We build whirlpool baths and spas, and need an air blower that feeds the air channels and jets. It stands in the cabinet beside the water pump, where our installers connect it.

1. Volume: 30,000 a year.
2. Air: at least 60 m³/h against 8 kPa of back pressure, and at least 100 m³/h with the outlet free.
3. Supply: 230 V, 50 Hz, with earth, from our spa controller, which switches it. The controller's outlet allows 4 A and takes a three-pole plug with 6.35 mm between pins.
4. Pipe: the outlet takes plastic pipe of 32 mm outside diameter, cemented in. The blower must come off for service by hand, without cutting the pipe.
5. Room: it stands upright on the floor, no more than 340 mm high including its pipe connection and 200 mm across, cord aside. One person fits it in a tight space, so no more than 3 kg.
6. Surroundings: damp air up to 40 °C and splashes from any side. Protection to IP24.
7. Water coming back: up to 0.5 m of water can stand on the outlet when the blower stops. It must not reach live parts. Our installers also loop the pipe above the waterline, but do not rely on that alone. Whatever holds the water back must be cleanable without opening the electrical side.
8. Duty: 30 minutes at a time at 8 kPa in the hottest cabinet. If the outlet is throttled or blocked, the blower must stop itself before it is damaged, and be ready again once cool.
9. Noise: bathers sit next to it. We have no figure yet, but fan noise and vibration must be damped.

---

**Pressure from a small wheel**

I start with the air. 60 m³/h at 8 kPa is 133 W of air power. A small fan and its motor turn perhaps a fifth to a quarter of their input into that, so I need 530 to 670 W and choose a 700 W motor. At 230 V that is 3.0 A, or about 3.4 A at a power factor of 0.9, inside the controller's 4 A.

The first choice is motor speed. An induction motor is quiet and has no brushes, but it turns at about 2,850 rpm. The largest wheel I could fit in 200 mm, say 160 mm, then has a tip speed of 24 m/s, and ρu² is under 0.7 kPa. A side-channel wheel would multiply that, but an induction motor of this power weighs about 6 kg alone. A universal motor at 26,000 rpm gives a 104 mm wheel a tip speed of 142 m/s, where ρu² is about 23 kPa, so 8 kPa is a modest demand on one stage. Two smaller wheels would also do it, but would double the impeller parts and gain nothing the brief asks for. I take one wheel and accept brushes that wear.

The wheel has nine backward-curved blades, 8 mm high, between two 0.8 mm aluminium discs. With the outlet blocked it may run up to 32,500 rpm. The back disc's own weight then puts about 70 MPa on its bore, under half of the 160 MPa at which 5052-H32 yields. The blades add load and the slots concentrate stress, so the full stress must be worked out, and the wheel still needs an overspeed test. The pieces are stamped, and tabs on the blades are staked through both discs. The shroud's drawn collar runs 0.4 mm outside a lip on the fan shell. That ring is 50 mm² and lets about 12 m³/h back to the eye. I estimate 73 m³/h at 8 kPa, 115 m³/h free and 13.5 kPa blocked, all to be tested.

Next is whether the air passes through the motor. A bypass motor keeps damp air off the windings, but needs its own cooling inlet and outlet in a splash-proof canister. Through-flow needs neither. All the heat goes into the bath air: 700 W into 73 m³/h is about 30 K, so air leaves at 70 °C from a 40 °C cabinet. The field coils should run some 25 K hotter. A self-resetting protector on them opens at 105 °C, when the air is near 80 °C, and a fuse at 150 °C backs it up.

**Water from above, splash from below**

I put the fan at the bottom, the motor above it and the outlet on top. With the fan on top, returning water would run through it onto the motor. Here I can put a roof over the motor instead.

The first barrier is a check valve in the outlet neck. A spring presses a rubber-faced poppet on a round-crested seat with 0.5 N. Over the 25.8 mm contact circle, and with the poppet's weight, that opens at about 1 kPa. Half a metre of water adds 2.6 N of closing force. The poppet lifts 8 mm. Poppet, seal, spring and guide are staked into one cartridge, held in by the pipe tail alone, so it lifts out once the union is open.

Drips that pass the valve land on a moulded hood. Its brim is 110 mm across, while the brush holders reach only 49 mm from the axis. Water falls to the fan plate, through a 3 mm weep hole, onto the fan shell's coned floor, through a second weep hole, and out by the grille and two drains in the intake cap.

Splash is handled by the intake's shape. Air enters a 13 mm gap above the cap's rim, runs down between fins, turns over a foam disc and rises through 36 holes of 9 mm. These give 2,290 mm², over three times the tail's bore, and refuse a 12 mm test finger. The foam stands on a plinth above a drained gutter.

The union uses a G1 1/2 thread, the usual size for 32 mm pipe. The tail has a socket 32.2 mm across at mid-depth and 22 mm deep. The nut has six grip ribs.

**Holding a fast rotor in a plastic can**

Screwing the motor to the housing would pass its vibration straight to the cabinet. I float the fan unit between two EPDM mounts of 40 Shore A. The lower one grips the fan shell with 16 % squeeze and also seals suction from pressure. The upper one has a 16 mm buffer squeezed 2.5 mm: 361 mm² at about 0.3 MPa gives 110 N. Tolerances and heat may move that between 50 and 160 N. At 50 N, with 15 N of weight, friction of 0.5 at 58 mm radius holds 1.9 N·m against a starting torque of 1.5 N·m.

The canister is two cups with a round flange. Welding them would save screws, but shut the brushes in for good. Eight M3 screws with nuts close it. At 13.5 kPa the air pushes 232 N on the O-ring's 148 mm circle. With 160 N from the buffer, each screw carries 49 N besides the ring's own squeeze. The faces meet as a hard stop, so the 3 mm O-ring is always squeezed 23 % and the mounts as designed. Two ribs 18 mm deep stiffen the roof.

At 30,000 a year moulds and press tools are justified. Housings and cap are injection moulded in flame-retardant ABS, the diffuser and hood, which sit nearest the motor's heat, in glass-filled PBT. The thick flanges are cored from the joint side to 3 mm. Two slides form the neck's thread; the nut is moulded plain and its thread chased on a lathe. Fan shell and plate are drawn from galvanised steel, the mounts compression moulded, the foams die-cut, the spacer turned. I buy the motor, cord, gland, plug, terminals, cable tie, O-rings, fasteners and labels.

Assembly runs from the inside out. The impeller is staked on a mandrel. Plate, diffuser, spacer and impeller go on the motor, the rotor is balanced, and the shell is pressed on and staked. This unit drops into its mount in the lower housing. The cord is threaded through the gland and connected, a tie laid round the motor at the start is drawn tight over its cores, the hood goes on, and the top closes. Cap, valve cartridge, tail and nut follow.

**Check against the brief**

- Air, 60 m³/h at 8 kPa and 100 m³/h free: estimated at 73 and 115, to be tested. The tightest place is the ring round the open poppet, about 375 mm². At 73 m³/h air passes it at 54 m/s, a velocity pressure of 1.6 kPa.
- Supply: about 3.4 A of the 4 A at 8 kPa; the plug has three poles 6.35 mm apart. With the outlet free the fan loads the motor more, so the current there must be measured. The starting surge is higher for a moment and must be tested with the controller; if that can't bear it, a soft starter must be added.
- Pipe and removal by hand: met, but for the pipe's material. The first length of pipe must bear air at 70 °C, or 80 to 85 °C when throttled, which is too warm for ordinary PVC; the tail is ABS for that reason, and the buyer must say whether the pipe can be too.
- Room: met, 304 mm high of 340 and 173 mm across the flange of 200.
- Mass: met, 2.4 kg reckoned of 3 kg.
- IP24: to be tested, above all whether suction draws spray over the foam and up through the grille. Damp air: open, as it passes the live windings; they must be impregnated, and their insulation tested after damp heat.
- Returning water: to be tested, above all whether drips that follow the cores stay off the live tabs. Cores that ran straight downhill from the hood's rim would lead water onto the tabs, which can give someone a shock. Each of the three cores therefore first dips below its terminal, outside the motor, so that drips fall off there. The dips reach some 40 mm below the live tabs. A tie round the motor's frame holds the cores, so that even with all slack drawn back they turn up 16 mm below the tabs. It presses them on the frame beside the field coils, which may reach 105 °C, and 1 mm below the frame's cut edge. The cord is rated for 90 °C, so the cores need heat-resistant sleeves there, which aren't in the model yet; the frame's heat at the tie, and whether that edge chafes the cores, are also to be tested. Strong chlorine slowly attacks the acetal poppet, so the cartridge is a service part. Cleaning without opening the electrical side: to be tested. The canister stays closed, but the open seat, 25 mm wide, then leads in above the hood, so the plug must be pulled first. The neck's mouth is 278 mm above the floor and the highest live part, inside the tabs' terminals, at most 188 mm. That is 90 mm down, and the test finger reaches 80 mm. Whether it can touch the cores, which have only one layer of insulation past the sheath, must still be tried; if it can, the seat needs a grid below it.
- Duty and blocked outlet: to be tested. The coils are reckoned at 95 °C in the hottest cabinet, only 10 K below the protector, and 80 °C is as much as the ABS housing should see. Protectors usually open within 5 K of their rating, so the air may reach 85 °C: either the protector must be a closer one, or the housing, tail and first pipe a more heat-proof plastic.
- Noise: to be tested. Two foams and two rubber mounts damp it, but a universal motor is not quiet, and the buyer has yet to name a limit.
- Volume: not shown yet. 30,000 a year is one every 4 minutes of a single shift. Moulds and presses keep up with that; staking, balancing and thread chasing must still be timed.

design.py (build123d, millimetres) builds the pieces and their assembly, and ends with product, the parts list, where each made piece names the folder of its shop programs. Its other words: bodies: what moves as one, the first standing still; joins: how the copies of a body hold; joints: a tree, each at 0 in the pose drawn; holds_by: the pair that keeps a setting, or hand, or load; stops: copies that meet at the end of a range; springs: their two ends; cables: drawn only; order: each copy with the way it comes from, and how far; show: about six seconds of the product at work; comes_out: pulls right out; yearly: how many are made in a year; spec: the ratings, loads, sizes and flows of such a product; lead: screwed in along its way. Part 1 of 2:

FILE: design.py
"""Spa air blower, 230 V 700 W: a through-flow fan on a universal motor, rubber mounted in a moulded canister.

Air enters above the cap's rim and passes grille, impeller, diffuser, motor and check valve to the union.
It is reckoned to give 115 m3/h free, 73 m3/h at 8 kPa, and 13.5 kPa against a blocked outlet, where it runs up to 32500 rpm.
The motor's field coils run 25 K over the delivered air, so their protector stops a throttled blower when that air reaches 80 C.
"""
from math import cos, degrees, radians, sin, tan

from build123d import *


DRAFT, CORE_DRAFT, PLAY, SPRUE_D = 0.6, 1.1, 0.25, 4
SLOPE, CORE_SLOPE = tan(radians(DRAFT)), tan(radians(CORE_DRAFT))

# Housing halves
BODY_R, STEP_R = 75, 64
UPPER_H, LOWER_H, STEP_H = 62, 89, 36
UPPER_FLANGE_R, UPPER_FLANGE_T = 86.5, 7
LOWER_FLANGE_R, LOWER_FLANGE_T = 86, 5
BOLTS, BOLT_R, BOLT_START, BOLT_HOLE, WASHER_T = 8, 81, 22.5, 3.6, 0.5
FIN_T, FIN_R, FIN_STOP_R, FIN_STOP_H = 3, 71.3, 73.5, 12.5
GUSSET_T, GUSSET_R, GUSSET_H = 2.4, 79.5, 55
BORE_R, WALL, LIP_R, LIP_H, POCKET_R, POCKET_W, POCKET_ARC = 72.3, 3, 73.7, 2.5, 81.5, 5, 35
HOUSING_RING_D, HOUSING_CORD, HOUSING_GROOVE_W, HOUSING_GROOVE_H = 148, 3, 3.9, 2.3  # O-ring in a face groove
GRILLE_D, GRILLE_PITCH, GRILLE_ROWS = 9, 14, 3
SOCKET_R, SOCKET_T, RIB_T, ROOF_RIBS, ROOF_RIB_H, ROOF_RIB_START = 19, 1.6, 1.4, 2, 18, 30

# Intake cap and foams
CAP_R, CAP_H, CAP_WALL, INTAKE_GAP = 74, 50, 2.5, 13
CAP_SCREWS, CAP_SCREW_R, CAP_BOSS_H, WELL_R = 4, 52, 13, 7.5
DRAINS, DRAIN_R, DRAIN_D, DRAIN_H = 2, 65, 10, 1.2
FOAM_R, FOAM_T, PLINTH_R, PLINTH_H = 44, 10, 41, 4
LINING_R, LINING_T, LINING_H, LINING_ARC = 72, 8, 48, 358

# Outlet union: ISO 228 G1 1/2 thread, ISO 727 socket for 32 mm pipe
THREAD_R, PITCH, THREAD_DEPTH, THREAD_ROOT, THREAD_ANGLE = 23.9, 25.4 / 11, 1.5, 0.4, 55
NECK_OFFSET, NECK_ANGLE, NECK_FOOT = 37, 247.5, 5.5
NUT_R, NUT_H, NUT_RIBS, NUT_RIB_R, NUT_RIB_W, NUT_RIB_H, NUT_BAND_R, NUT_BAND_H = 26, 20, 6, 27.5, 4.5, 17.5, 26.6, 3.5
TAIL_R, TAIL_H = 20.5, 26
NECK_H, NECK_BORE_R, NECK_TURNS, NUT_TURNS, NUT_LIP, NUT_MOUTH_R, NUT_MOUTH_H = 28, 18.5, 10, 6, 3.5, 24.5, 1
COLLAR_R, COLLAR_H, PIPE_SOCKET_R, PIPE_SOCKET_H, TAIL_BORE_R = 22.4, 5, 16.1, 22, 14.8
UNION_RING_D, UNION_CORD, UNION_GROOVE_D, UNION_GROOVE_W, UNION_GROOVE_H = 36, 2, 36.8, 2.7, 1.55  # O-ring in a face groove

# Check valve
SEAT_R, SEAT_H, SEAT_CREST, LIFT = 12.5, 1.5, 0.4, 8
SEAL_T, SEAL_HOLE, SEAL_PINCH, SEAL_BEND, SEAL_BACKED_R, SEAL_RELIEF = 1.5, 3, 0.2, 0.3, 9.5, 0.6
POPPET_R, POPPET_T, STEM_R, STEM_SLACK, STUD_R, STUD_HEAD = 14.5, 2.5, 2, 1, 1.7, 1.2
GUIDE_R, GUIDE_T, GUIDE_RIBS, GUIDE_RIB_L, GUIDE_NOTCH = 18.3, 3, 4, 4.5, 1.5
SPRING_D, SPRING_WIRE, SPRING_COILS, SPRING_FREE, SPRING_GUIDE_D = 14, 0.6, 6, 26, 12.2  # opens at 1 kPa

# Fan, with heights from the underside of its shell
SHELL_R, SHELL_H, SHELL_T, SHELL_CORNER, NOSE_R, NOSE_FOOT_R, NOSE_H = 66, 40, 0.6, 3, 28, 48, 2.5
INLET_R, INLET_H, INLET_BEND, INLET_HOLE = 19, 2.5, 1.2, 36
WEEP_D, SHELL_WEEP_R, PLATE_WEEP_R = 3, 24, 59
PLATE_Z, PLATE_T, PLATE_H, PLATE_CORNER, PLATE_INTERFERENCE = 28, 1.2, 13, 3.6, 0.08
STAKES, STAKE_D, STAKE_Z, STAKE_DEPTH = 4, 4, 36, 0.9
WINDOWS, WINDOW_D, WINDOW_R, MOTOR_SCREW_R, MOTOR_SCREW_HOLE = 4, 21, 27.5, 30, 4.5
DIFFUSER_Z, DIFFUSER_R, DIFFUSER_T = 17.6, 58, 2
GUIDE_VANES, VANE_T, VANE_L, VANE_TIP_R, VANE_ANGLE = 16, 1.6, 28, 62, 27
RETURN_VANES, RETURN_ARC = 8, ((35, 0), (43, 12), (42, 37))
WHEEL_Z, WHEEL_R, WHEEL_T, EYE_DROP, EYE_BEND, EYE_GAP = 5.1, 52, 0.8, 5, 3, 0.4
BLADES, BLADE_H, BLADE_R, BLADE_CENTRE, BLADE_START, BLADE_ARC = 9, 8, 47, 30, 25, 55
TAB_ANGLES, TAB_W, TAB_HEAD = (11, 29, 47), 5, 0.5
SHAFT_D, SHAFT_FLATS, SHAFT_PLAY, SHAFT_THREAD_L, SHAFT_WASHER_T, SHAFT_HEX, SHAFT_HEX_L = 8, 6.5, 0.1, 13, 1.6, 4, 6
SPACER_D, SPACER_NECK_D, SPACER_T, SPACER_H, SPACER_FILLET = 24, 12, 2, 5, 1

# Motor, its mounts and its terminals
MOTOR_R, SHIELD_T, STACK_TOP, STACK_H, ARMATURE_R, BRUSH_Z, BRIDGE_TOP, BRIDGE_T, BRIDGE_W = 41, 8, 58, 30, 19, 76, 92, 6, 32
SPIGOT_R, SPIGOT_H, BOSS_R, BOSS_H = 13, 9, 14, 10
MOUNT_GRIP, FAN_MOUNT_R, FAN_MOUNT_H, MOUNT_T, FAN_MOUNT_SQUEEZE = 0.45, 54, 13, 5, 0.1
MOTOR_MOUNT_H, SLEEVE_H, BUFFER_BORE_R, BUFFER_H, BUFFER_SQUEEZE = 24, 11, 9, 16, 2.5  # clamps the fan unit with 110 N
HOOD_R, HOOD_T, HOOD_DROP, HOOD_EAVE, HOOD_CUP_H, HOOD_SPIGOT_H = 55, 2, 6, 2.5, 20, 7
TERMINAL_X, TERMINAL_Y, TERMINAL_Z, RECEPTACLE_H = -36, 8, 68, 20
EARTH_Y, EARTH_T, EARTH_L = 32, 0.8, 15

# Cord and labels
GLAND_X, GLAND_FLATS, GLAND_H, CORD_D, CORE_D = -43.5, 19, 23, 6.6, 2.4
TIE_W, TIE_T, TIE_Z, TIE_GRIP, TIE_ANGLES = 4.8, 1.3, 52, 0.04, (215, 145, 130)  # over the brown, blue and earth cores
CORE_ARCH = (17, 0), (8.5, 8.5), (0, 0)  # the live cores' way over and down into their receptacles
GLAND_D, GLAND_THREAD_L, GLAND_NUT_H = 16, 10, 5  # M16 x 1.5
GASKET_D, GASKET_T, GASKET_SQUEEZE = 20, 1.2, 0.25
PLUG_AT, PLUG_PITCH = (-40, 104, 4), 6.35
LABEL_T = 0.15
LABELS = {  # width, height, corner radius, degrees from the front, height of the middle
    "Rating": (70, 40, 3, 0, 190.5),
    "Caution": (64, 37, 2, -14, 107),
    "Serial": (33, 13, 1.5, 24, 118.5),
    "Test": (10, 10, 4.9, 24, 101),
}

# Heights above the floor, and sizes that follow from the others
SHOULDER_Z = CAP_H + INTAKE_GAP
FLOOR_Z = SHOULDER_Z - STEP_H
JOINT_Z = SHOULDER_Z + LOWER_H
ROOF_Z = JOINT_Z + UPPER_H + STEP_H
NECK_X, NECK_Y = NECK_OFFSET * cos(radians(NECK_ANGLE)), NECK_OFFSET * sin(radians(NECK_ANGLE))
NECK_TOP = ROOF_Z + NECK_H
GLAND_Z = ROOF_Z + GASKET_T - GASKET_SQUEEZE
NUT_Z = NECK_TOP + COLLAR_H + NUT_LIP - NUT_H
NUT_BORE_R = THREAD_R - THREAD_DEPTH + PLAY
NUT_THREAD_END = ROOF_Z + NECK_FOOT + (NECK_TURNS + 0.5) * PITCH - NUT_Z
POPPET_Z = ROOF_Z + SEAT_H + SEAL_T - SEAL_BEND  # the spring bends the seal's free rim back on the seat; it is drawn flat
GUIDE_Z = NECK_TOP - GUIDE_T  # the union's tail holds the valve in; with the union open it lifts out as one cartridge
SPRING_H = GUIDE_Z - POPPET_Z - POPPET_T
FAN_Z = SHOULDER_Z + WALL + MOUNT_T - FAN_MOUNT_SQUEEZE
PLATE_R = SHELL_R - SHELL_T + PLATE_INTERFERENCE / 2
EYE_R = INLET_R + SHELL_T + EYE_GAP
HUB_Z = FAN_Z + WHEEL_Z + BLADE_H
MOTOR_Z = FAN_Z + PLATE_Z + PLATE_T
TIE_R = MOTOR_R + CORE_D / 2 + 0.1
HOOD_Z = MOTOR_Z + BRIDGE_TOP + BOSS_H + BUFFER_H - BUFFER_SQUEEZE

# Patterns that several pieces share
BOLT_PLACES = PolarLocations(BOLT_R, BOLTS, BOLT_START).locations
CAP_SCREW_PLACES = PolarLocations(CAP_SCREW_R, CAP_SCREWS, 180 / CAP_SCREWS).locations
GUIDE_RIB_PLACES = PolarLocations(NECK_BORE_R - 0.5, GUIDE_RIBS, 180 / GUIDE_RIBS).locations
WINDOW_PLACES = PolarLocations(WINDOW_R, WINDOWS).locations
MOTOR_SCREW_PLACES = PolarLocations(MOTOR_SCREW_R, WINDOWS, 180 / WINDOWS).locations
STAKE_PLACES = [at * Pos(Z=STAKE_Z) * Rot(Y=-90) for at in PolarLocations(SHELL_R, STAKES).locations]
BLADE_PLACES = [Rot(Z=360 * k / BLADES) * Pos(-BLADE_CENTRE) * Rot(Z=BLADE_START) for k in range(BLADES)]

UP = (Align.CENTER, Align.CENTER, Align.MIN)
DOWN = (Align.CENTER, Align.CENTER, Align.MAX)


def profile(*corners):
    """Half section through corners (r, z); a third number rounds that corner."""
    with BuildSketch(Plane.XZ) as outline:
        Polygon(*[corner[:2] for corner in corners], align=None)
        for r, z, radius in (corner for corner in corners if len(corner) == 3):
            fillet(outline.vertices().sort_by_distance((r, z, 0))[0], radius)
    return outline.sketch


def ring(bore, outside, height):
    with BuildPart() as tube:
        Cylinder(outside / 2, height, align=UP)
        Hole(bore / 2)
    return tube.part


def sprue_stub(height):
    """What stays of a sprue that stands in a recess."""
    with BuildPart() as stub:
        Cone(SPRUE_D / 2, SPRUE_D / 2 - 0.2, height, align=UP)
    return stub.part


def thread_turn(root_r, open_r):
    """One right-hand turn of a thread groove, narrow at root_r and wide at open_r."""
    depth = abs(open_r - root_r)
    mouth = THREAD_ROOT + 2 * depth * tan(radians(THREAD_ANGLE / 2))
    with BuildPart() as groove:
        with BuildLine():
            Helix(PITCH, PITCH, root_r)
        with BuildSketch(Plane.XZ), Locations(((root_r + open_r) / 2, 0)):
            Trapezoid(mouth, depth, 90 - THREAD_ANGLE / 2, rotation=90 if root_r < open_r else -90)
        sweep(is_frenet=True)
    return groove.part


def housing_half(depth, flange_r, flange_t):
    """The stepped, finned cup that both halves share, standing on its joint face."""
    shoulder_r, end_r, top = BODY_R - depth * SLOPE, STEP_R - STEP_H * SLOPE, depth + STEP_H
    with BuildPart() as half:
        revolve(profile(
            (BORE_R, 0), (flange_r, 0, 0.5), (flange_r - 0.15, flange_t, 0.5),
            (BODY_R - flange_t * SLOPE, flange_t, 1), (shoulder_r, depth, 1.2), (STEP_R, depth, 1), (end_r, top, 1.2),
            (0, top), (0, top - WALL), (STEP_R - WALL - STEP_H * CORE_SLOPE, top - WALL, 1.5), (STEP_R - WALL, depth - WALL, 1),
            (BORE_R - depth * CORE_SLOPE, depth - WALL, 0.8)), Axis.Z)
        # Fins, stepped where a cap's rim ends
        for reach, height in ((FIN_R, STEP_H), (FIN_STOP_R, FIN_STOP_H)):
            with BuildSketch(Plane.XY.offset(depth - 1)):
                with PolarLocations(reach, BOLTS, BOLT_START):
                    Rectangle(reach - STEP_R + 2.5, FIN_T, align=(Align.MAX, Align.CENTER))
            extrude(amount=height + 1, taper=DRAFT)
        # Gussets between the screws; none at the front, where the labels lie
        with BuildPart(mode=Mode.PRIVATE) as gusset:
            for z, reach in ((flange_t - 1, GUSSET_R), (GUSSET_H, shoulder_r - 0.2)):
                with BuildSketch(Plane((reach, 0, z))):
                    Rectangle(reach - BODY_R + 2, GUSSET_T - 2 * z * SLOPE, align=(Align.MAX, Align.CENTER))
            loft(ruled=True)
        with Locations(*PolarLocations(0, BOLTS, -90).locations[1:]):
            add(gusset.part)
        # Screw holes
        with Locations(*BOLT_PLACES):
            Cone(BOLT_HOLE / 2 + flange_t * SLOPE, BOLT_HOLE / 2, flange_t, align=UP, mode=Mode.SUBTRACT)
        # Pockets core out the flange
        with BuildSketch():
            with PolarLocations(0, BOLTS):
                SlotArc(Edge.make_circle(POCKET_R, start_angle=-POCKET_ARC / 2, end_angle=POCKET_ARC / 2), POCKET_W)
        extrude(amount=flange_t - WALL, taper=2, mode=Mode.SUBTRACT)
    return half.part


def rib(length, height):
    """An inner rib with its crest at z = 0, thickening toward its root."""
    with BuildPart() as web:
        with BuildSketch(Plane.XY.offset(height)):
            Rectangle(length, RIB_T + 2 * height * SLOPE)
        extrude(amount=-height, taper=DRAFT)
    return web.part


def outlet_neck():
    """The threaded neck with the check valve's round-crested seat, standing on the roof."""
    root_r, rib_h = THREAD_R - THREAD_DEPTH, GUIDE_Z + GUIDE_NOTCH - PLAY - ROOF_Z
    with BuildPart() as neck:
        revolve(profile(
            (SEAT_R, -1), (root_r - 0.1, -1), (root_r - 0.1, NECK_FOOT), (THREAD_R, NECK_FOOT + 1), (THREAD_R, NECK_H - 1.5),
            (root_r - 0.1, NECK_H), (NECK_BORE_R, NECK_H), (NECK_BORE_R - NECK_H * SLOPE, 0),
            (SEAT_R + 1.8, 0), (SEAT_R + 2 * SEAT_CREST, SEAT_H, SEAT_CREST), (SEAT_R, SEAT_H, SEAT_CREST)), Axis.Z)
        # The thread starts above a plain foot, which is thinned to the thread's root against sink
        with Locations(*[(0, 0, NECK_FOOT + turn * PITCH) for turn in range(NECK_TURNS)]):
            add(thread_turn(root_r, THREAD_R + 0.1), mode=Mode.SUBTRACT)
        # Ribs lead the poppet, and key the valve guide under the tail
        with Locations((0, 0, rib_h)), Locations(*GUIDE_RIB_PLACES):
            add(rib(GUIDE_RIB_L, rib_h + 0.5), rotation=(180, 0, 0))
    return neck.part


def make_upper_housing():
    top, mouth = ROOF_Z - JOINT_Z, HOOD_Z + HOOD_T - JOINT_Z
    outer_r, lean = SOCKET_R + SOCKET_T, (top - mouth) * SLOPE
    with BuildPart() as housing:
        add(housing_half(UPPER_H, UPPER_FLANGE_R, UPPER_FLANGE_T))
        # Rebates for the centring lip and for the O-ring round it
        Cylinder(LIP_R + PLAY, LIP_H + 0.4, align=UP, mode=Mode.SUBTRACT)
        Cylinder(LIP_R + HOUSING_GROOVE_W, HOUSING_GROOVE_H, align=UP, mode=Mode.SUBTRACT)
        # Socket that centres the motor hood and bears on it
        revolve(profile((SOCKET_R, mouth), (outer_r, mouth), (outer_r + lean, top - 1), (SOCKET_R - lean, top - 1)), Axis.Z)
        # Ribs from wall to wall stiffen the roof against the mount's thrust and the air pressure
        with Locations((0, 0, top - WALL - ROOF_RIB_H)), PolarLocations(0, ROOF_RIBS, ROOF_RIB_START, 180):
            add(rib(2 * STEP_R - WALL - 1, ROOF_RIB_H + 1))
        # Outlet
        with Locations((NECK_X, NECK_Y, top)):
            add(outlet_neck())
            Cone(SEAT_R + 1, SEAT_R, WALL, align=DOWN, mode=Mode.SUBTRACT)
        # Hole for the M16 cord gland
        with Locations((GLAND_X, 0, top)):
            Hole(GLAND_D / 2 + 0.2, WALL)
    return housing.part


def make_lower_housing():
    floor = LOWER_H + STEP_H
    with BuildPart() as housing:
        add(housing_half(LOWER_H, LOWER_FLANGE_R, LOWER_FLANGE_T))
        # Centring lip
        revolve(profile((BORE_R, 0), (BORE_R + 0.1, -LIP_H), (LIP_R, -LIP_H, 0.5), (LIP_R, 0)), Axis.Z)
        # Ribs under the fan mount
        with Locations((0, 0, LOWER_H - WALL)), PolarLocations(FAN_MOUNT_R + 5, BOLTS):
            add(rib(8, STEP_H + 1))
        # Inlet grille
        with BuildSketch(Plane.XY.offset(floor)):
            for row in range(1, GRILLE_ROWS + 1):
                with PolarLocations(row * GRILLE_PITCH, 6 * row):
                    Circle(GRILLE_D / 2)
        extrude(amount=-WALL, mode=Mode.SUBTRACT)
        # Bosses for the cap's 3.9 mm thread-forming screws
        with Locations((0, 0, floor)), Locations(*CAP_SCREW_PLACES):
            Cone(4, 4.2, CAP_BOSS_H, align=DOWN)
            Cone(1.48, 1.62, CAP_BOSS_H, align=DOWN, mode=Mode.SUBTRACT)
    return housing.part


def make_intake_cap():
    rim_r = CAP_R + CAP_H * SLOPE
    with BuildPart() as cap:
        # A plinth in the floor keeps the foam above the drained gutter round it
        revolve(profile((0, PLINTH_H), (PLINTH_R - 2, PLINTH_H, 1), (PLINTH_R - 1, 0, 2), (CAP_R, 0, 2), (rim_r, CAP_H, 0.5),
                        (rim_r - CAP_WALL, CAP_H, 0.5), (CAP_R - CAP_WALL, CAP_WALL, 1.2), (PLINTH_R + 1, CAP_WALL, 1),
                        (PLINTH_R, PLINTH_H + CAP_WALL, 2), (0, PLINTH_H + CAP_WALL)), Axis.Z)
        add(Pos(Z=PLINTH_H) * Rot(X=180) * sprue_stub(PLINTH_H))
        # Wells sink the screw heads
        with Locations(*CAP_SCREW_PLACES):
            Cone(WELL_R, WELL_R - 0.5, FLOOR_Z, align=UP)
            Cone(WELL_R - 2, WELL_R - 2.4, FLOOR_Z - CAP_WALL, align=UP, mode=Mode.SUBTRACT)
            Cylinder(2.3, FLOOR_Z, align=UP, mode=Mode.SUBTRACT)
        # Drains and their channels let splash water out under the cap
        with PolarLocations(DRAIN_R, DRAINS):
            Cylinder(DRAIN_D / 2, CAP_WALL, align=UP, mode=Mode.SUBTRACT)
            Box(rim_r - DRAIN_R, DRAIN_D - 1, DRAIN_H, align=(Align.MIN, Align.CENTER, Align.MIN), mode=Mode.SUBTRACT)
    return cap.part


def make_union_nut(threaded=True):
    lip = NUT_H - NUT_LIP
    with BuildPart() as nut:
        # A plain recess in the mouth finds the neck before the thread starts, and keeps the gated end face clear of it
        revolve(profile((NUT_MOUTH_R, 0), (NUT_BAND_R, 0), (NUT_BAND_R - 0.1, NUT_BAND_H), (NUT_R, NUT_BAND_H + 1),
                        (NUT_R - 0.2, NUT_H, 1.5), (TAIL_R + PLAY, NUT_H), (TAIL_R + PLAY + 0.1, lip), (NUT_BORE_R, lip, 0.4),
                        (NUT_BORE_R + lip * SLOPE, NUT_MOUTH_H + 1), (NUT_MOUTH_R - 0.1, NUT_MOUTH_H)), Axis.Z)
        # Grip ribs
        with BuildSketch():
            with PolarLocations(NUT_RIB_R, NUT_RIBS):
                RectangleRounded(2.6, NUT_RIB_W, 0.9, align=(Align.MAX, Align.CENTER))
        extrude(amount=NUT_RIB_H, taper=DRAFT)
        if threaded:
            with Locations(*[(0, 0, NUT_THREAD_END - turn * PITCH) for turn in range(1, NUT_TURNS + 1)]):
                add(thread_turn(THREAD_R + PLAY, NUT_BORE_R - 0.1), mode=Mode.SUBTRACT)
    return nut.part


def make_union_tail():
    stop, lean = TAIL_H - PIPE_SOCKET_H, PIPE_SOCKET_H * SLOPE / 2
    with BuildPart() as tail:
        revolve(profile((TAIL_BORE_R + 0.2, 0), (COLLAR_R, 0), (COLLAR_R - 0.05, COLLAR_H, 0.3), (TAIL_R, COLLAR_H, 0.3),
                        (TAIL_R - 0.25, TAIL_H, 0.6), (PIPE_SOCKET_R + lean, TAIL_H, 1), (PIPE_SOCKET_R - lean, stop), (TAIL_BORE_R, stop)), Axis.Z)
        # O-ring groove; its inner wall stretches the ring, which so stays in when the union is open
        add(ring(UNION_GROOVE_D, UNION_GROOVE_D + 2 * UNION_GROOVE_W, UNION_GROOVE_H), mode=Mode.SUBTRACT)
    return tail.part

def make_poppet(staked=True):
    tip = POPPET_T + SPRING_H + GUIDE_T + STEM_SLACK
    with BuildPart() as poppet:
        # The disc is relieved behind the seal's rim, which follows the seat as a lip and is backed once water stands on it
        revolve(profile((0, 0), (SEAL_BACKED_R, 0), (SEAL_BACKED_R + 2, SEAL_RELIEF), (POPPET_R, SEAL_RELIEF), (POPPET_R, POPPET_T),
                        (STEM_R, POPPET_T), (STUD_R, tip), (0, tip)), Axis.Z)
        # A rim centres the spring
        with Locations((0, 0, POPPET_T)):
            add(ring(SPRING_GUIDE_D - 2.2, SPRING_GUIDE_D, 2))
        # Stud through the seal
        Cylinder(STUD_R, SEAL_T - SEAL_PINCH, align=DOWN)
        # Hot-staked heads: one squeezes the rubber and shuts its hole, the other keeps spring and guide on the stem
        with Locations(Pos(Z=SEAL_PINCH - SEAL_T), Pos(Z=tip) * Rot(X=180)):
            if staked:
                Cone(2 * STUD_R - 0.2, 2 * STUD_R, STUD_HEAD, align=DOWN)
            else:
                Cone(STUD_R - 0.1, STUD_R, 4 * STUD_HEAD, align=DOWN)
    return poppet.part

def make_valve_guide():
    hub_end, bore_r = LIFT - SPRING_H, STEM_R + 0.1
    with BuildPart() as guide:
        with BuildSketch():
            Circle(GUIDE_R)
            Circle(GUIDE_R - 2, mode=Mode.SUBTRACT)
            Circle(4)
            with PolarLocations(0, 2, 0, 180):
                Rectangle(2 * GUIDE_R - 2, 2)
            # Flats keep the gate's scar off the bore
            Rectangle(2 * GUIDE_R - 1.2, 2 * GUIDE_R + 2, mode=Mode.INTERSECT)
        extrude(amount=GUIDE_T)
        # Notches for the neck's ribs
        with Locations(*GUIDE_RIB_PLACES):
            Box(GUIDE_RIB_L, RIB_T + 2 * PLAY, GUIDE_NOTCH, align=UP, mode=Mode.SUBTRACT)
        # The hub's ribs centre the spring, and its end stops the poppet
        Cone(3.8, 4, -hub_end, align=DOWN)
        with Locations((0, 0, -6)), PolarLocations(0, 2, 0, 180):
            add(rib(SPRING_GUIDE_D, 6))
        with Locations((0, 0, hub_end)):
            Cone(bore_r + 0.17, bore_r, GUIDE_T - hub_end, align=UP, mode=Mode.SUBTRACT)
    return guide.part


def flat_floor(lift):
    return [(0, lift)]


def inlet_floor(lift):
    """The fan shell's coned floor, with the lip that nests in the impeller's collar; lift goes through the sheet."""
    return [(0, INLET_H + lift), (INLET_R + lift, INLET_H + lift, INLET_BEND + lift),
            (INLET_R + lift, lift - NOSE_H, INLET_BEND + SHELL_T - lift), (NOSE_R, lift - NOSE_H, 10), (NOSE_FOOT_R, lift, 10)]


def drawn_cup(radius, height, thickness, corner, floor):
    return profile(*floor(0), (radius, 0, corner), (radius, height), (radius - thickness, height),
                   (radius - thickness, thickness, corner - thickness), *reversed(floor(thickness)))


def make_fan_shell(staked=True):
    with BuildPart() as shell:
        revolve(drawn_cup(SHELL_R, SHELL_H, SHELL_T, SHELL_CORNER, inlet_floor), Axis.Z)
        Hole(INLET_HOLE / 2)
        # Weep hole at the lowest place
        with Locations((0, -SHELL_WEEP_R)):
            Hole(WEEP_D / 2)
        # Dimples staked into the fan plate's rim hold against pull and torque
        if staked:
            with Locations(*STAKE_PLACES):
                with Locations((0, 0, SHELL_T - 0.1)):
                    Cone(STAKE_D / 2, STAKE_D / 2 - 0.6, STAKE_DEPTH + 0.1, align=UP)
                Cone(STAKE_D / 2 - 0.2, STAKE_D / 2 - 1, STAKE_DEPTH, align=UP, mode=Mode.SUBTRACT)
    return shell.part


def make_fan_plate():
    with BuildPart() as plate:
        revolve(drawn_cup(PLATE_R, PLATE_H, PLATE_T, PLATE_CORNER, flat_floor), Axis.Z)
        Hole(SPIGOT_R)
        # Weep hole for what drips off the motor hood
        with Locations((0, -PLATE_WEEP_R)):
            Hole(WEEP_D / 2)
        with Locations(*WINDOW_PLACES):
            Hole(WINDOW_D / 2)
        with Locations(*MOTOR_SCREW_PLACES):
            Hole(MOTOR_SCREW_HOLE / 2)
        with Locations((0, 0, -PLATE_Z)), Locations(*STAKE_PLACES):
            Cylinder(STAKE_D / 2, 2 * PLATE_T, align=UP, mode=Mode.SUBTRACT)
    return plate.part


def make_diffuser():
    rise = PLATE_Z - DIFFUSER_Z
    with BuildPart() as diffuser:
        Cylinder(DIFFUSER_R, DIFFUSER_T, align=DOWN)
        # Guide vanes round the impeller; the fan shell seats on their ends
        with BuildSketch():
            with PolarLocations(0, GUIDE_VANES), Locations((VANE_TIP_R + 0.6, -0.4)):
                Rectangle(VANE_T, VANE_L, rotation=VANE_ANGLE, align=(Align.MAX, Align.MIN))
            Circle(VANE_TIP_R, mode=Mode.INTERSECT)
        extrude(amount=SHELL_T - DIFFUSER_Z, taper=DRAFT)
        # Return vanes lead the air in to the motor
        with BuildSketch():
            with PolarLocations(0, RETURN_VANES):
                SlotArc(Edge.make_three_point_arc(*RETURN_ARC), VANE_T)
        extrude(amount=rise, taper=DRAFT)
        # Hub on the motor's spigot
        Cone(SPIGOT_R + 1.9, SPIGOT_R + 1.7, rise, align=UP)
        with Locations((0, 0, rise)):
            Cone(SPIGOT_R + 0.15, SPIGOT_R, rise + DIFFUSER_T, align=DOWN, mode=Mode.SUBTRACT)
        # Wells sink the screw heads clear of the impeller
        with Locations(*MOTOR_SCREW_PLACES):
            Cone(6.8, 6.6, rise, align=UP)
            Hole(MOTOR_SCREW_HOLE / 2)
            with Locations((0, 0, -DIFFUSER_T)):
                Cone(5, 4.8, rise, align=UP, mode=Mode.SUBTRACT)
    return diffuser.part


def tab_slots():
    with BuildSketch() as slots:
        with Locations(*[place * Rot(Z=angle) * Pos(BLADE_R) for place in BLADE_PLACES for angle in TAB_ANGLES]):
            Rectangle(WHEEL_T + PLAY, TAB_W + PLAY)
    return slots.sketch


def shaft_flats(play=0):
    with BuildSketch() as outline:
        Circle((SHAFT_D + play) / 2)
        Rectangle(SHAFT_FLATS + play, 2 * SHAFT_D, mode=Mode.INTERSECT)
    return outline.sketch


def make_impeller_disc():
    with BuildPart() as disc:
        with BuildSketch():
            Circle(WHEEL_R)
            add([tab_slots(), shaft_flats(SHAFT_PLAY)], mode=Mode.SUBTRACT)
        extrude(amount=WHEEL_T)
    return disc.part


def make_impeller_shroud():
    with BuildPart() as shroud:
        # The collar runs close round the shell's inlet lip and seals the eye
        revolve(profile((EYE_R, -EYE_DROP), (EYE_R + WHEEL_T, -EYE_DROP), (EYE_R + WHEEL_T, 0, EYE_BEND), (WHEEL_R, 0),
                        (WHEEL_R, WHEEL_T), (EYE_R, WHEEL_T, EYE_BEND + WHEEL_T)), Axis.Z)
        extrude(tab_slots(), WHEEL_T, mode=Mode.SUBTRACT)
    return shroud.part


def make_impeller_blade(staked=True):
    tab_arc, span = degrees(TAB_W / BLADE_R), BLADE_H + 2 * WHEEL_T
    with BuildPart() as blade:
        with BuildSketch(Plane.XZ), Locations((BLADE_R, 0)):
            Rectangle(WHEEL_T, BLADE_H)
        revolve(axis=Axis.Z, revolution_arc=BLADE_ARC)
        # Tabs through both discs; staking lays their ends over the slots' edges
        for angle in TAB_ANGLES:
            with BuildSketch(Plane.XZ.rotated((0, 0, angle - tab_arc / 2))), Locations((BLADE_R, 0)):
                Rectangle(WHEEL_T, span if staked else span + 4 * TAB_HEAD)
                if staked:
                    with Locations((WHEEL_T / 2, 0)), GridLocations(0, span + TAB_HEAD, 1, 2):
                        Rectangle(2 * WHEEL_T, TAB_HEAD)
            revolve(axis=Axis.Z, revolution_arc=tab_arc)
    return blade.part


def make_spacer():
    with BuildPart() as spacer:
        revolve(profile((SHAFT_D / 2, 0), (SPACER_D / 2, 0), (SPACER_D / 2, SPACER_T), (SPACER_NECK_D / 2, SPACER_T, SPACER_FILLET),
                        (SPACER_NECK_D / 2, SPACER_H), (SHAFT_D / 2, SPACER_H)), Axis.Z)
    return spacer.part


def make_fan_mount():
    outer_r, inner_r = BORE_R - LOWER_H * CORE_SLOPE + MOUNT_GRIP, SHELL_R - MOUNT_GRIP
    with BuildPart() as mount:
        revolve(profile((FAN_MOUNT_R, 0), (outer_r, 0, 1.5), (outer_r + FAN_MOUNT_H * CORE_SLOPE, FAN_MOUNT_H), (inner_r, FAN_MOUNT_H, 1.5),
                        (inner_r, MOUNT_T, SHELL_CORNER), (FAN_MOUNT_R, MOUNT_T, 1)), Axis.Z)
    return mount.part


def make_motor_mount():
    """A sleeve round the motor's boss, under a tall, soft buffer that takes up the tolerances of the stack."""
    outer_r, inner_r, step = SOCKET_R + MOUNT_GRIP, BOSS_R - MOUNT_GRIP, SLEEVE_H - MOTOR_MOUNT_H
    with BuildPart() as mount:
        revolve(profile((BUFFER_BORE_R + 0.1, 0, 0.5), (BOSS_R - 0.1, 0, 0.5), (BOSS_R + 0.1, step, 1), (outer_r - 0.15, step, 2),
                        (outer_r, -MOTOR_MOUNT_H), (inner_r, -MOTOR_MOUNT_H, 1), (inner_r, -BUFFER_H, 0.5),
                        (BUFFER_BORE_R - 0.1, -BUFFER_H)), Axis.Z)
    return mount.part


def make_motor_hood():
    """A heat-proof cup for the motor mount; its brim sheds drips from the outlet beyond the brushes and windings."""
    outer_r, spigot_r, lean = SOCKET_R + SOCKET_T, SOCKET_R - PLAY, HOOD_CUP_H * SLOPE
    eave, tip = -HOOD_DROP - HOOD_EAVE, HOOD_T + HOOD_SPIGOT_H
    with BuildPart() as hood:
        revolve(profile(
            (0, 0), (SOCKET_R - lean, 0, 1), (SOCKET_R, -HOOD_CUP_H, 0.6), (outer_r, -HOOD_CUP_H), (outer_r + lean, 0, 0.5),  # cup
            (outer_r + 2, 0), (HOOD_R - HOOD_T, -HOOD_DROP, 0.8), (HOOD_R - HOOD_T + 0.1, eave, 0.8), (HOOD_R, eave, 0.8),  # drip edge
            (HOOD_R - 0.1, HOOD_T - HOOD_DROP - 0.3, 2.5), (outer_r + 2, HOOD_T), (spigot_r, HOOD_T),  # brim
            (spigot_r - 0.05, tip - 4), (spigot_r - 1.2, tip), (spigot_r - 2.1, tip), (spigot_r - 2.2, HOOD_T, 0.5),  # tapered spigot
            (0, HOOD_T)), Axis.Z)
        add(Pos(Z=HOOD_T) * sprue_stub(HOOD_SPIGOT_H))
    return hood.part


def make_intake_foam():
    with BuildPart() as foam:
        Cylinder(FOAM_R, FOAM_T, align=UP)
    return foam.part


def make_lining_foam():
    with BuildPart() as foam:
        revolve(profile((LINING_R - LINING_T, 0), (LINING_R, 0), (LINING_R, LINING_H), (LINING_R - LINING_T, LINING_H)), Axis.Z, LINING_ARC)
    return foam.part


def make_valve_seal():
    return ring(SEAL_HOLE, 2 * POPPET_R, SEAL_T)


def make_valve_spring():
    return ring(SPRING_D - 2 * SPRING_WIRE, SPRING_D, SPRING_H)


# Bought parts
def body_radius(z):
    return BODY_R - abs(z - JOINT_Z) * SLOPE


def make_label(kind):
    """Film curved to the body, with the middle of its sticky side at the origin."""
    width, height, corner, _, z = LABELS[kind]
    r = body_radius(z)
    with BuildPart() as label:
        with Locations((0, r, -height)):
            add(ring(2 * r, 2 * (r + LABEL_T), 2 * height))
        with BuildSketch(Plane.XZ):
            RectangleRounded(2 * r * sin(width / 2 / r), height, corner)
        extrude(amount=r / 2, both=True, mode=Mode.INTERSECT)
    return label.part


def label_place(kind):
    angle, z = LABELS[kind][3:]
    return Rot(Z=angle) * Pos(0, -body_radius(z), z) * Rot(X=DRAFT if z < JOINT_Z else -DRAFT)


def make_o_ring(bore, cord):
    with BuildPart() as o_ring:
        Torus((bore + cord) / 2, cord / 2)
    return o_ring.part


def make_screw(d, length, head_d, head_h):
    with BuildPart() as screw:
        revolve(profile((0, -length), (d / 2, -length), (d / 2, 0), (head_d / 2, 0), (head_d / 2, head_h, head_h / 2), (0, head_h)), Axis.Z)
        with Locations((0, 0, head_h)), PolarLocations(0, 2, 0, 180):
            Box(d, d / 4, head_h, mode=Mode.SUBTRACT)
    return screw.part


def make_nut(d, flats, height):
    face_r = flats / 2 - 0.2
    with BuildPart() as nut:
        with BuildSketch():
            RegularPolygon(flats / 2, 6, major_radius=False)
            Circle(d / 2, mode=Mode.SUBTRACT)
        extrude(amount=height)
        revolve(profile((0, 0), (face_r, 0), (face_r + height, height / 2), (face_r, height), (0, height)), Axis.Z, mode=Mode.INTERSECT)
    return nut.part


def make_shaft_nut():
    with BuildPart() as nut:
        add(make_nut(SHAFT_D, 13, 6.8))
        # Collar with the nylon insert
        with Locations(nut.faces().sort_by(Axis.Z)[-1]):
            Cone(6.1, 5.2, 2.4, align=UP)
        Hole(SHAFT_D / 2)
    return nut.part


def make_cord_gland():
    r, dome_r, dome_z = GLAND_D / 2, GLAND_FLATS / 2 - 0.7, GLAND_H - 5
    with BuildPart() as gland:
        revolve(profile((CORD_D / 2, -GLAND_THREAD_L), (r, -GLAND_THREAD_L), (r, dome_z), (dome_r, dome_z), (dome_r, GLAND_H, 4.5),
                        (CORD_D / 2, GLAND_H)), Axis.Z)
        # Hexagons of the body and of the dome nut
        for start, end in ((0, GLAND_NUT_H), (GLAND_NUT_H + 2, dome_z)):
            with Locations((0, 0, start)):
                add(make_nut(GLAND_D, GLAND_FLATS, end - start))
    return gland.part


def make_motor():
    bore_r, top, ceiling = SHAFT_D / 2 + 0.03, BRIDGE_TOP + BOSS_H, BRIDGE_TOP - BRIDGE_T
    with BuildPart() as motor:
        # Frame with spigot and rear boss, cut back to a bridge above the field stack
        revolve(profile((6.2, -SPIGOT_H), (SPIGOT_R - 0.1, -SPIGOT_H, 1), (SPIGOT_R - 0.1, 0), (MOTOR_R, 0), (MOTOR_R, BRIDGE_TOP, 3),
                        (BOSS_R, BRIDGE_TOP), (BOSS_R, top, 1), (bore_r, top), (bore_r, ceiling), (MOTOR_R - 2.5, ceiling),
                        (MOTOR_R - 2.5, SHIELD_T), (bore_r, SHIELD_T), (bore_r, 2 - SPIGOT_H), (6.2, 2 - SPIGOT_H)), Axis.Z)
        with Locations((0, 0, STACK_TOP)), GridLocations(MOTOR_R + BRIDGE_W, 0, 2, 1):
            Box(MOTOR_R, 2 * MOTOR_R, BRIDGE_TOP, align=UP, mode=Mode.SUBTRACT)
        # Field stack with two poles; the air rises beside them
        with BuildSketch(Plane.XY.offset(STACK_TOP)):
            Circle(MOTOR_R - 1)
            Circle(MOTOR_R - 7, mode=Mode.SUBTRACT)
            Rectangle(2 * MOTOR_R - 10, 24)
            Circle(ARMATURE_R + 0.5, mode=Mode.SUBTRACT)
        extrude(amount=-STACK_H)
        # Brush holders
        with Locations((0, 0, BRUSH_Z)), PolarLocations(MOTOR_R - 10, 2, 90):
            Box(36, 13, 10)
        # Terminal block with two 6.3 x 0.8 tabs
        with Locations((TERMINAL_X, 0, TERMINAL_Z)):
            Box(7, 28, TERMINAL_Z - STACK_TOP, align=DOWN)
            with GridLocations(0, 2 * TERMINAL_Y, 1, 2):
                Box(0.8, 6.3, 8, align=UP)
        # Air windows, M4 mounting holes and the M4 earth hole
        with Locations(*WINDOW_PLACES):
            Hole(WINDOW_D / 2, SHIELD_T)
        with Locations(*MOTOR_SCREW_PLACES, (0, EARTH_Y, BRIDGE_TOP)):
            Hole(2, SHIELD_T)
    return motor.part


def make_motor_rotor():
    r, hub = SHAFT_D / 2, HUB_Z - MOTOR_Z
    shoulder, front, rear = hub + WHEEL_T + SPACER_H, 1.9 - SPIGOT_H, BRIDGE_TOP - BRIDGE_T - 0.1
    with BuildPart() as rotor:
        # Shaft, armature and commutator
        revolve(profile((0, hub + 2), (r - 0.02, hub + 2), (r - 0.02, shoulder), (6, shoulder), (6, front), (r, front), (r, SHIELD_T + 6),
                        (ARMATURE_R, SHIELD_T + 6, 8), (ARMATURE_R, BRUSH_Z - 8, 6), (12, BRUSH_Z - 8), (12, BRUSH_Z + 7), (6, BRUSH_Z + 7),
                        (6, rear), (r, rear), (r, BRIDGE_TOP + 6), (0, BRIDGE_TOP + 6)), Axis.Z)
        # M8 end with two flats that drive the impeller
        with BuildSketch(Plane.XY.offset(hub + 2)):
            add(shaft_flats())
        extrude(amount=-SHAFT_THREAD_L - 2)
        # Socket in the rear end for an ISO 2936 hexagon key, which holds the shaft while the nut is turned
        with BuildSketch(rotor.faces().sort_by(Axis.Z)[-1]):
            RegularPolygon(SHAFT_HEX / 2 + 0.03, 6, major_radius=False)
        extrude(amount=-SHAFT_HEX_L, mode=Mode.SUBTRACT)
    return rotor.part


def make_receptacle():
    with BuildPart() as receptacle:
        Box(4.5, 9, 11, align=UP)
        Cylinder(2.2, RECEPTACLE_H, align=UP)
        Box(0.74, 6.3, 8.5, align=UP, mode=Mode.SUBTRACT)
    return receptacle.part


def make_earth_terminal():
    with BuildPart() as terminal:
        add(ring(4.3, 8, EARTH_T))
        with Locations((-EARTH_L, 0)):
            for length, height in ((EARTH_L - 3, EARTH_T), (7, 3.6)):
                Box(length, 3.6, height, align=(Align.MIN, Align.CENTER, Align.MIN))
    return terminal.part


def make_cable_tie():
    """Drawn tight round the motor's frame, over the three cores."""
    core_places = [Rot(Z=angle) * Pos(TIE_R) for angle in TIE_ANGLES]
    with BuildPart() as tie:
        with BuildSketch():
            Circle(MOTOR_R + TIE_T)
            with Locations((MOTOR_R + 2.5, 0)):
                Rectangle(5, 6)
            with Locations(*core_places):
                Circle(CORE_D / 2 + PLAY + TIE_T)
            Circle(MOTOR_R - TIE_GRIP, mode=Mode.SUBTRACT)
            with Locations(*core_places):
                Circle(CORE_D / 2 + PLAY, mode=Mode.SUBTRACT)
        extrude(amount=TIE_W)
    return tie.part


def make_plug():
    with BuildPart(Plane.YZ) as plug:
        Box(21, 8, 17, align=UP)
        with GridLocations(PLUG_PITCH, 0, 3, 1), Locations((0, 0, 17)):
            Cylinder(2.7, 10, align=UP)
            Cylinder(1.7, 10, align=UP, mode=Mode.SUBTRACT)
    return plug.part


if __name__ == "__main__":
    neck, flip = Pos(NECK_X, NECK_Y), Rot(Y=180)
    flange_top, flange_bottom = JOINT_Z + UPPER_FLANGE_T, JOINT_Z - LOWER_FLANGE_T
    well_floor, earth_z = FAN_Z + PLATE_Z - DIFFUSER_T, MOTOR_Z + BRIDGE_TOP
    blade, receptacle = make_impeller_blade(), make_receptacle()
    flange_screw, flange_washer, flange_nut = make_screw(3, 20, 5.6, 2.4), ring(3.2, 7, WASHER_T), make_nut(3, 5.5, 2.4)
    motor_screw, motor_washer, cap_screw = make_screw(4, 10, 8, 3.1), ring(4.3, 9, WASHER_T), make_screw(3.9, 13, 7.4, 3.2)
    assembly = Compound(children=[
        Pos(Z=JOINT_Z) * flip * make_lower_housing(),  # Lower housing-1
        Pos(Z=JOINT_Z) * make_upper_housing(),  # Upper housing-1
        Pos(Z=JOINT_Z + HOUSING_GROOVE_H / 2) * make_o_ring(HOUSING_RING_D, HOUSING_CORD),  # Housing O-ring-1
        *[at * Pos(Z=flange_top + 2 * WASHER_T) * flange_screw for at in BOLT_PLACES],  # Flange screw
        *[at * Pos(Z=flange_top + WASHER_T) * flange_washer for at in BOLT_PLACES],  # Flange spring washer
        *[at * Pos(Z=z) * flange_washer for z in (flange_top, flange_bottom - WASHER_T) for at in BOLT_PLACES],  # Flange washer
        *[at * Pos(Z=flange_bottom - WASHER_T) * flip * flange_nut for at in BOLT_PLACES],  # Flange nut
        Pos() * make_intake_cap(),  # Intake cap-1
        Pos(Z=PLINTH_H + CAP_WALL) * make_intake_foam(),  # Intake foam-1
        *[at * Pos(Z=FLOOR_Z - CAP_WALL) * flip * cap_screw for at in CAP_SCREW_PLACES],  # Cap screw
        Pos(Z=flange_top) * make_lining_foam(),  # Lining foam-1
        Pos(Z=SHOULDER_Z + WALL) * make_fan_mount(),  # Fan mount-1
        Pos(Z=HOOD_Z + BUFFER_SQUEEZE / 2) * make_motor_mount(),  # Motor mount-1

        Pos(Z=HOOD_Z) * make_motor_hood(),  # Motor hood-1
        Pos(Z=MOTOR_Z) * make_motor(),  # Motor-1
        Pos(Z=MOTOR_Z) * make_motor_rotor(),  # Motor rotor-1
        Pos(Z=MOTOR_Z + TIE_Z) * make_cable_tie(),  # Cable tie-1
        Pos(Z=FAN_Z + PLATE_Z) * make_fan_plate(),  # Fan plate-1
        Pos(Z=FAN_Z + DIFFUSER_Z) * make_diffuser(),  # Diffuser-1
        *[at * Pos(Z=well_floor) * flip * motor_washer for at in MOTOR_SCREW_PLACES],  # Motor spring washer
        *[at * Pos(Z=well_floor - WASHER_T) * flip * motor_screw for at in MOTOR_SCREW_PLACES],  # Motor screw
        Pos(Z=HUB_Z + WHEEL_T) * make_spacer(),  # Spacer-1
        Pos(Z=HUB_Z) * make_impeller_disc(),  # Impeller disc-1
        *[Pos(Z=HUB_Z - BLADE_H / 2) * at * blade for at in BLADE_PLACES],  # Impeller blade
        Pos(Z=FAN_Z + WHEEL_Z - WHEEL_T) * make_impeller_shroud(),  # Impeller shroud-1
        Pos(Z=HUB_Z) * flip * ring(8.4, 16, SHAFT_WASHER_T),  # Shaft washer-1
        Pos(Z=HUB_Z - SHAFT_WASHER_T) * flip * make_shaft_nut(),  # Shaft nut-1
        Pos(Z=FAN_Z) * make_fan_shell(),  # Fan shell-1
        Pos(GLAND_X, 0, ROOF_Z) * ring(GLAND_D, GASKET_D, GASKET_T),  # Gland gasket-1
        Pos(GLAND_X, 0, GLAND_Z) * Rot(Z=15) * make_cord_gland(),  # Cord gland-1
        Pos(GLAND_X, 0, ROOF_Z - WALL) * flip * make_nut(GLAND_D, 22, GLAND_NUT_H),  # Gland nut-1
        *[Pos(TERMINAL_X, y, MOTOR_Z + TERMINAL_Z) * receptacle for y in (-TERMINAL_Y, TERMINAL_Y)],  # Receptacle

        Pos(0, EARTH_Y, earth_z) * make_earth_terminal(),  # Earth terminal-1
        Pos(0, EARTH_Y, earth_z + EARTH_T) * motor_washer,  # Earth spring washer-1
        Pos(0, EARTH_Y, earth_z + EARTH_T + WASHER_T) * make_screw(4, 6, 8, 3.1),  # Earth screw-1
        Pos(*PLUG_AT) * make_plug(),  # Plug-1
        neck * Pos(Z=POPPET_Z) * make_poppet(),  # Poppet-1
        neck * Pos(Z=POPPET_Z - SEAL_T) * make_valve_seal(),  # Valve seal-1
        neck * Pos(Z=POPPET_Z + POPPET_T) * make_valve_spring(),  # Valve spring-1
        neck * Pos(Z=GUIDE_Z) * make_valve_guide(),  # Valve guide-1
        neck * Pos(Z=NECK_TOP + UNION_GROOVE_H / 2) * make_o_ring(UNION_RING_D, UNION_CORD),  # Union O-ring-1
        neck * Pos(Z=NECK_TOP) * make_union_tail(),  # Union tail-1
        neck * Pos(Z=NUT_Z) * make_union_nut(),  # Union nut-1
        label_place("Rating") * make_label("Rating"),  # Rating label-1
        label_place("Caution") * make_label("Caution"),  # Caution label-1
        label_place("Serial") * make_label("Serial"),  # Serial label-1
        label_place("Test") * make_label("Test"),  # Test label-1
    ])


def copies(name, last, first=1):
    return [f"{name}-{n}" for n in range(first, last + 1)]


def made(folder, material, finish, **more):
    return {"folder": folder, "material": material, "finish": finish, **more}


def thread(male, d, pitch, x, y, start, end):
    return {"male": male, "d": d, "pitch": pitch, "from": [x, y, start], "to": [x, y, end]}


def from_above(travel, *names):
    return {"put": list(names), "from": [0, 0, 1], "travel": travel}


def from_below(travel, *names):
    return {"put": list(names), "from": [0, 0, -1], "travel": travel}


def cable(d, finish, start_way, end_way, *points):
    """A cable that runs smoothly through the points."""
    ways = [start_way, *[Vector(b) - Vector(a) for a, b in zip(points, points[2:])], end_way]
    return {"d": d, "finish": finish, "through": [["frame", list(p), list(Vector(w).normalized())] for p, w in zip(points, ways)]}


def core(colour, angle, tie_angle, end_way, *points):
    """A core from the sheath's end round the hood's rim, down to a dip where drips fall off, and up under the tie to its terminal."""
    tie_z, down_r, up_r = MOTOR_Z + TIE_Z + TIE_W / 2, HOOD_R + 3, TIE_R + 1.7
    bight = [(Rot(Z=turn) * Pos(r, 0, z)).position for turn, r, z in (
        (angle, down_r, HOOD_Z - HOOD_DROP), (angle, down_r, tie_z + 25), (angle, down_r, tie_z - 15),
        ((angle + tie_angle) / 2, (down_r + up_r) / 2, tie_z - 28),
        (tie_angle, up_r, tie_z - 15), (tie_angle, TIE_R, tie_z), (tie_angle, up_r, tie_z + 18))]
    return cable(CORE_D, f"{colour} plastic", (0, 0, -1), end_way, SHEATH_IN, *bight, *points)


GREY = "#484c4c plastic"
MOTOR = ("universal motor 230 V 700 W 26000 rpm, through-flow, with thermal protector 105 C and thermal fuse 150 C on its field coils, "
         "and X2 suppression capacitor")
SHEATH_IN, SHEATH_OUT = (GLAND_X, 0, ROOF_Z - 16), (-87, 114, 5.5)
CORD_LOOPS = [(GLAND_X, 0, ROOF_Z), (GLAND_X, 0, GLAND_Z + GLAND_H), (-43, 7, 283), (-42, 22, 286), (-45, 45, 278), (-51, 68, 260), (-60, 83, 223),
              (-71, 86, 190), (-86, 84, 165), (-98, 87, 148), (-99, 102, 145), (-87, 108, 157), (-72, 108, 182), (-50, 108, 214),
              (-25, 104, 219), (-26, 100, 195), (-66, 97, 173), (-84, 96, 156), (-90, 98, 143), (-84, 104, 136), (-40, 106, 130),
              (10, 114, 96), (18, 126, 46), (-14, 137, 11), (-55, 141, 4), (-88, 137, 4), (-101, 126, 11), (-105, 112, 30), (-96, 107, 57),
              (-72, 107, 81), (-36, 116, 108), (-17, 120, 156), (-36, 120, 191), (-63, 119, 184), (-76, 118, 157), (-89, 117, 102),
              (-94, 118, 52), (-93, 118, 20)]

product = {
    "name": "Spa air blower",
    "yearly": 30000,
    "pieces": {
        "Lower housing": made("lower_housing", "ABS V0", GREY),
        "Upper housing": made("upper_housing", "ABS V0", GREY),
        "Intake cap": made("intake_cap", "ABS V0", GREY),
        "Union nut": made("union_nut", "ABS", "#3c403e plastic"),
        "Union tail": made("union_tail", "ABS", "white plastic"),
        "Poppet": made("poppet", "acetal (POM)", "white plastic", set=True),
        "Valve guide": made("valve_guide", "ABS V0", GREY),
        "Valve seal": made("valve_seal", "rubber EPDM", "black rubber"),  # 50 Shore A
        "Valve spring": made("valve_spring", "stainless steel 304", "stainless steel"),
        "Fan shell": made("fan_shell", "galvanised steel DX51D", "zinc steel", set=True),
        "Fan plate": made("fan_plate", "galvanised steel DX51D", "zinc steel"),
        "Diffuser": made("diffuser", "PBT-GF30 V0", "#d8d2c0 plastic"),
        "Impeller disc": made("impeller_disc", "aluminium 5052-H32", "aluminium"),
        "Impeller shroud": made("impeller_shroud", "aluminium 5052-H32", "aluminium"),
        "Impeller blade": made("impeller_blade", "aluminium 5052-H32", "aluminium", set=True),
        "Spacer": made("spacer", "aluminium 6061-T6", "aluminium"),
        "Fan mount": made("fan_mount", "rubber EPDM", "black rubber"),  # 40 Shore A; its rim seals suction from pressure
        "Motor mount": made("motor_mount", "rubber EPDM", "black rubber"),  # 40 Shore A
        "Motor hood": made("motor_hood", "PBT-GF30 V0", "#d8d2c0 plastic"),
        "Intake foam": made("intake_foam", "foam", "dark grey foam"),  # flame-retardant open-cell polyurethane
        "Lining foam": made("lining_foam", "foam", "dark grey foam"),  # flame-retardant open-cell polyurethane
        **{f"{kind} label": {"bought": f"self-adhesive polyester label {w} x {h}", "material": "PET",
                             "finish": "#b4e6b4 plastic" if kind == "Test" else "white plastic"} for kind, (w, h, *_) in LABELS.items()},
        "Motor": {"bought": MOTOR, "finish": "zinc steel", "material": "steel", "grams": 750,
                  "threads": [*[thread(False, 4, 0.7, at.position.X, at.position.Y, 0, SHIELD_T) for at in MOTOR_SCREW_PLACES],
                              thread(False, 4, 0.7, 0, EARTH_Y, BRIDGE_TOP, BRIDGE_TOP - BRIDGE_T)]},
        "Motor rotor": {"bought": MOTOR, "finish": "steel", "material": "steel", "grams": 380,
                        "threads": [thread(True, SHAFT_D, 1.25, 0, 0, HUB_Z - MOTOR_Z, HUB_Z - MOTOR_Z - SHAFT_THREAD_L)]},
        "Cord gland": {"bought": "cable gland M16x1.5 with dome nut, IP68, for 4 to 8 mm cord", "finish": "#3c403e plastic",
                       "material": "PA6", "grams": 7, "threads": [thread(True, GLAND_D, 1.5, 0, 0, 0, -GLAND_THREAD_L)]},
        "Gland gasket": {"bought": f"gland sealing washer {GLAND_D} x {GASKET_D} x {GASKET_T}", "finish": "black rubber", "material": "rubber EPDM"},
        "Gland nut": {"bought": "gland lock nut M16x1.5", "finish": "black plastic", "material": "PA6", "grams": 2,
                      "threads": [thread(False, GLAND_D, 1.5, 0, 0, 0, GLAND_NUT_H)]},
        "Earth terminal": {"bought": "crimp ring terminal M4", "finish": "brass", "material": "brass", "grams": 1},  # tinned
        "Cable tie": {"bought": "cable tie 4.8 x 370, heat-stabilised nylon", "finish": "black plastic", "material": "PA6"},
        # Receptacles and plug are tinned brass contacts in nylon
        "Receptacle": {"bought": "insulated crimp terminal, 6.3 mm receptacle", "finish": "red plastic", "material": "PA6", "grams": 1},
        "Plug": {"bought": "3-pole crimp plug 250 V 10 A for the spa controller, with mains cord H05BN4-F 3G0.75", "finish": "white plastic",
                 "material": "PA6", "grams": 6},
        "Housing O-ring": {"bought": f"ORING {HOUSING_RING_D}x{HOUSING_CORD}", "material": "rubber EPDM"},  # 50 Shore A
        "Union O-ring": {"bought": f"ORING {UNION_RING_D}x{UNION_CORD}", "material": "rubber EPDM"},
        "Flange screw": {"bought": "ISO7045 M3x20", "material": "stainless steel 304", "finish": "stainless steel"},
        "Flange spring washer": {"bought": "DIN137 M3", "material": "stainless spring steel 301", "finish": "stainless steel"},
        "Flange washer": {"bought": "ISO7089 M3", "material": "stainless steel 304", "finish": "stainless steel"},
        "Flange nut": {"bought": "ISO4032 M3", "material": "stainless steel 304", "finish": "stainless steel"},
        "Cap screw": {"bought": "TAPPING 3.9x13", "material": "stainless steel 304", "finish": "stainless steel"},
        "Motor screw": {"bought": "ISO7045 M4x10"},
        "Motor spring washer": {"bought": "DIN137 M4", "material": "spring steel", "finish": "zinc steel"},
        "Earth screw": {"bought": "ISO7045 M4x6"},
        "Earth spring washer": {"bought": "DIN137 M4", "material": "spring steel", "finish": "zinc steel"},
        "Shaft washer": {"bought": "ISO7089 M8"},
        "Shaft nut": {"bought": "ISO7040 M8"},
    },
    "bodies": {
        "frame": ["Lower housing-1"],  # with the union's tail and ring, which lift off once the nut is undone
        "rotor": ["Motor rotor-1", "Spacer-1", "Impeller disc-1", "Impeller shroud-1", *copies("Impeller blade", BLADES),
                  "Shaft washer-1", "Shaft nut-1"],
        "poppet": ["Poppet-1", "Valve seal-1"],
        "nut": ["Union nut-1"],
    },
    "joins": [
        *[[name, disc, "stake"] for name in copies("Impeller blade", BLADES) for disc in ("Impeller disc-1", "Impeller shroud-1")],
        ["Fan shell-1", "Fan plate-1", "press"],  # a transition fit that only centres; the stakes hold
        ["Fan shell-1", "Fan plate-1", "stake"],
        ["Poppet-1", "Valve seal-1", "stake"],
        *[[name, "Motor-1", "press"] for name in copies("Receptacle", 2)],  # sprung push-on contacts
        ["Cable tie-1", "Motor-1", "press"],  # drawn tight round the frame
        ["Intake foam-1", "Intake cap-1", "glue"],
        *[[name, "Upper housing-1", "glue"] for name in ("Lining foam-1", "Rating label-1")],
        *[[name, "Lower housing-1", "glue"] for name in ("Caution label-1", "Serial label-1", "Test label-1")],
    ],
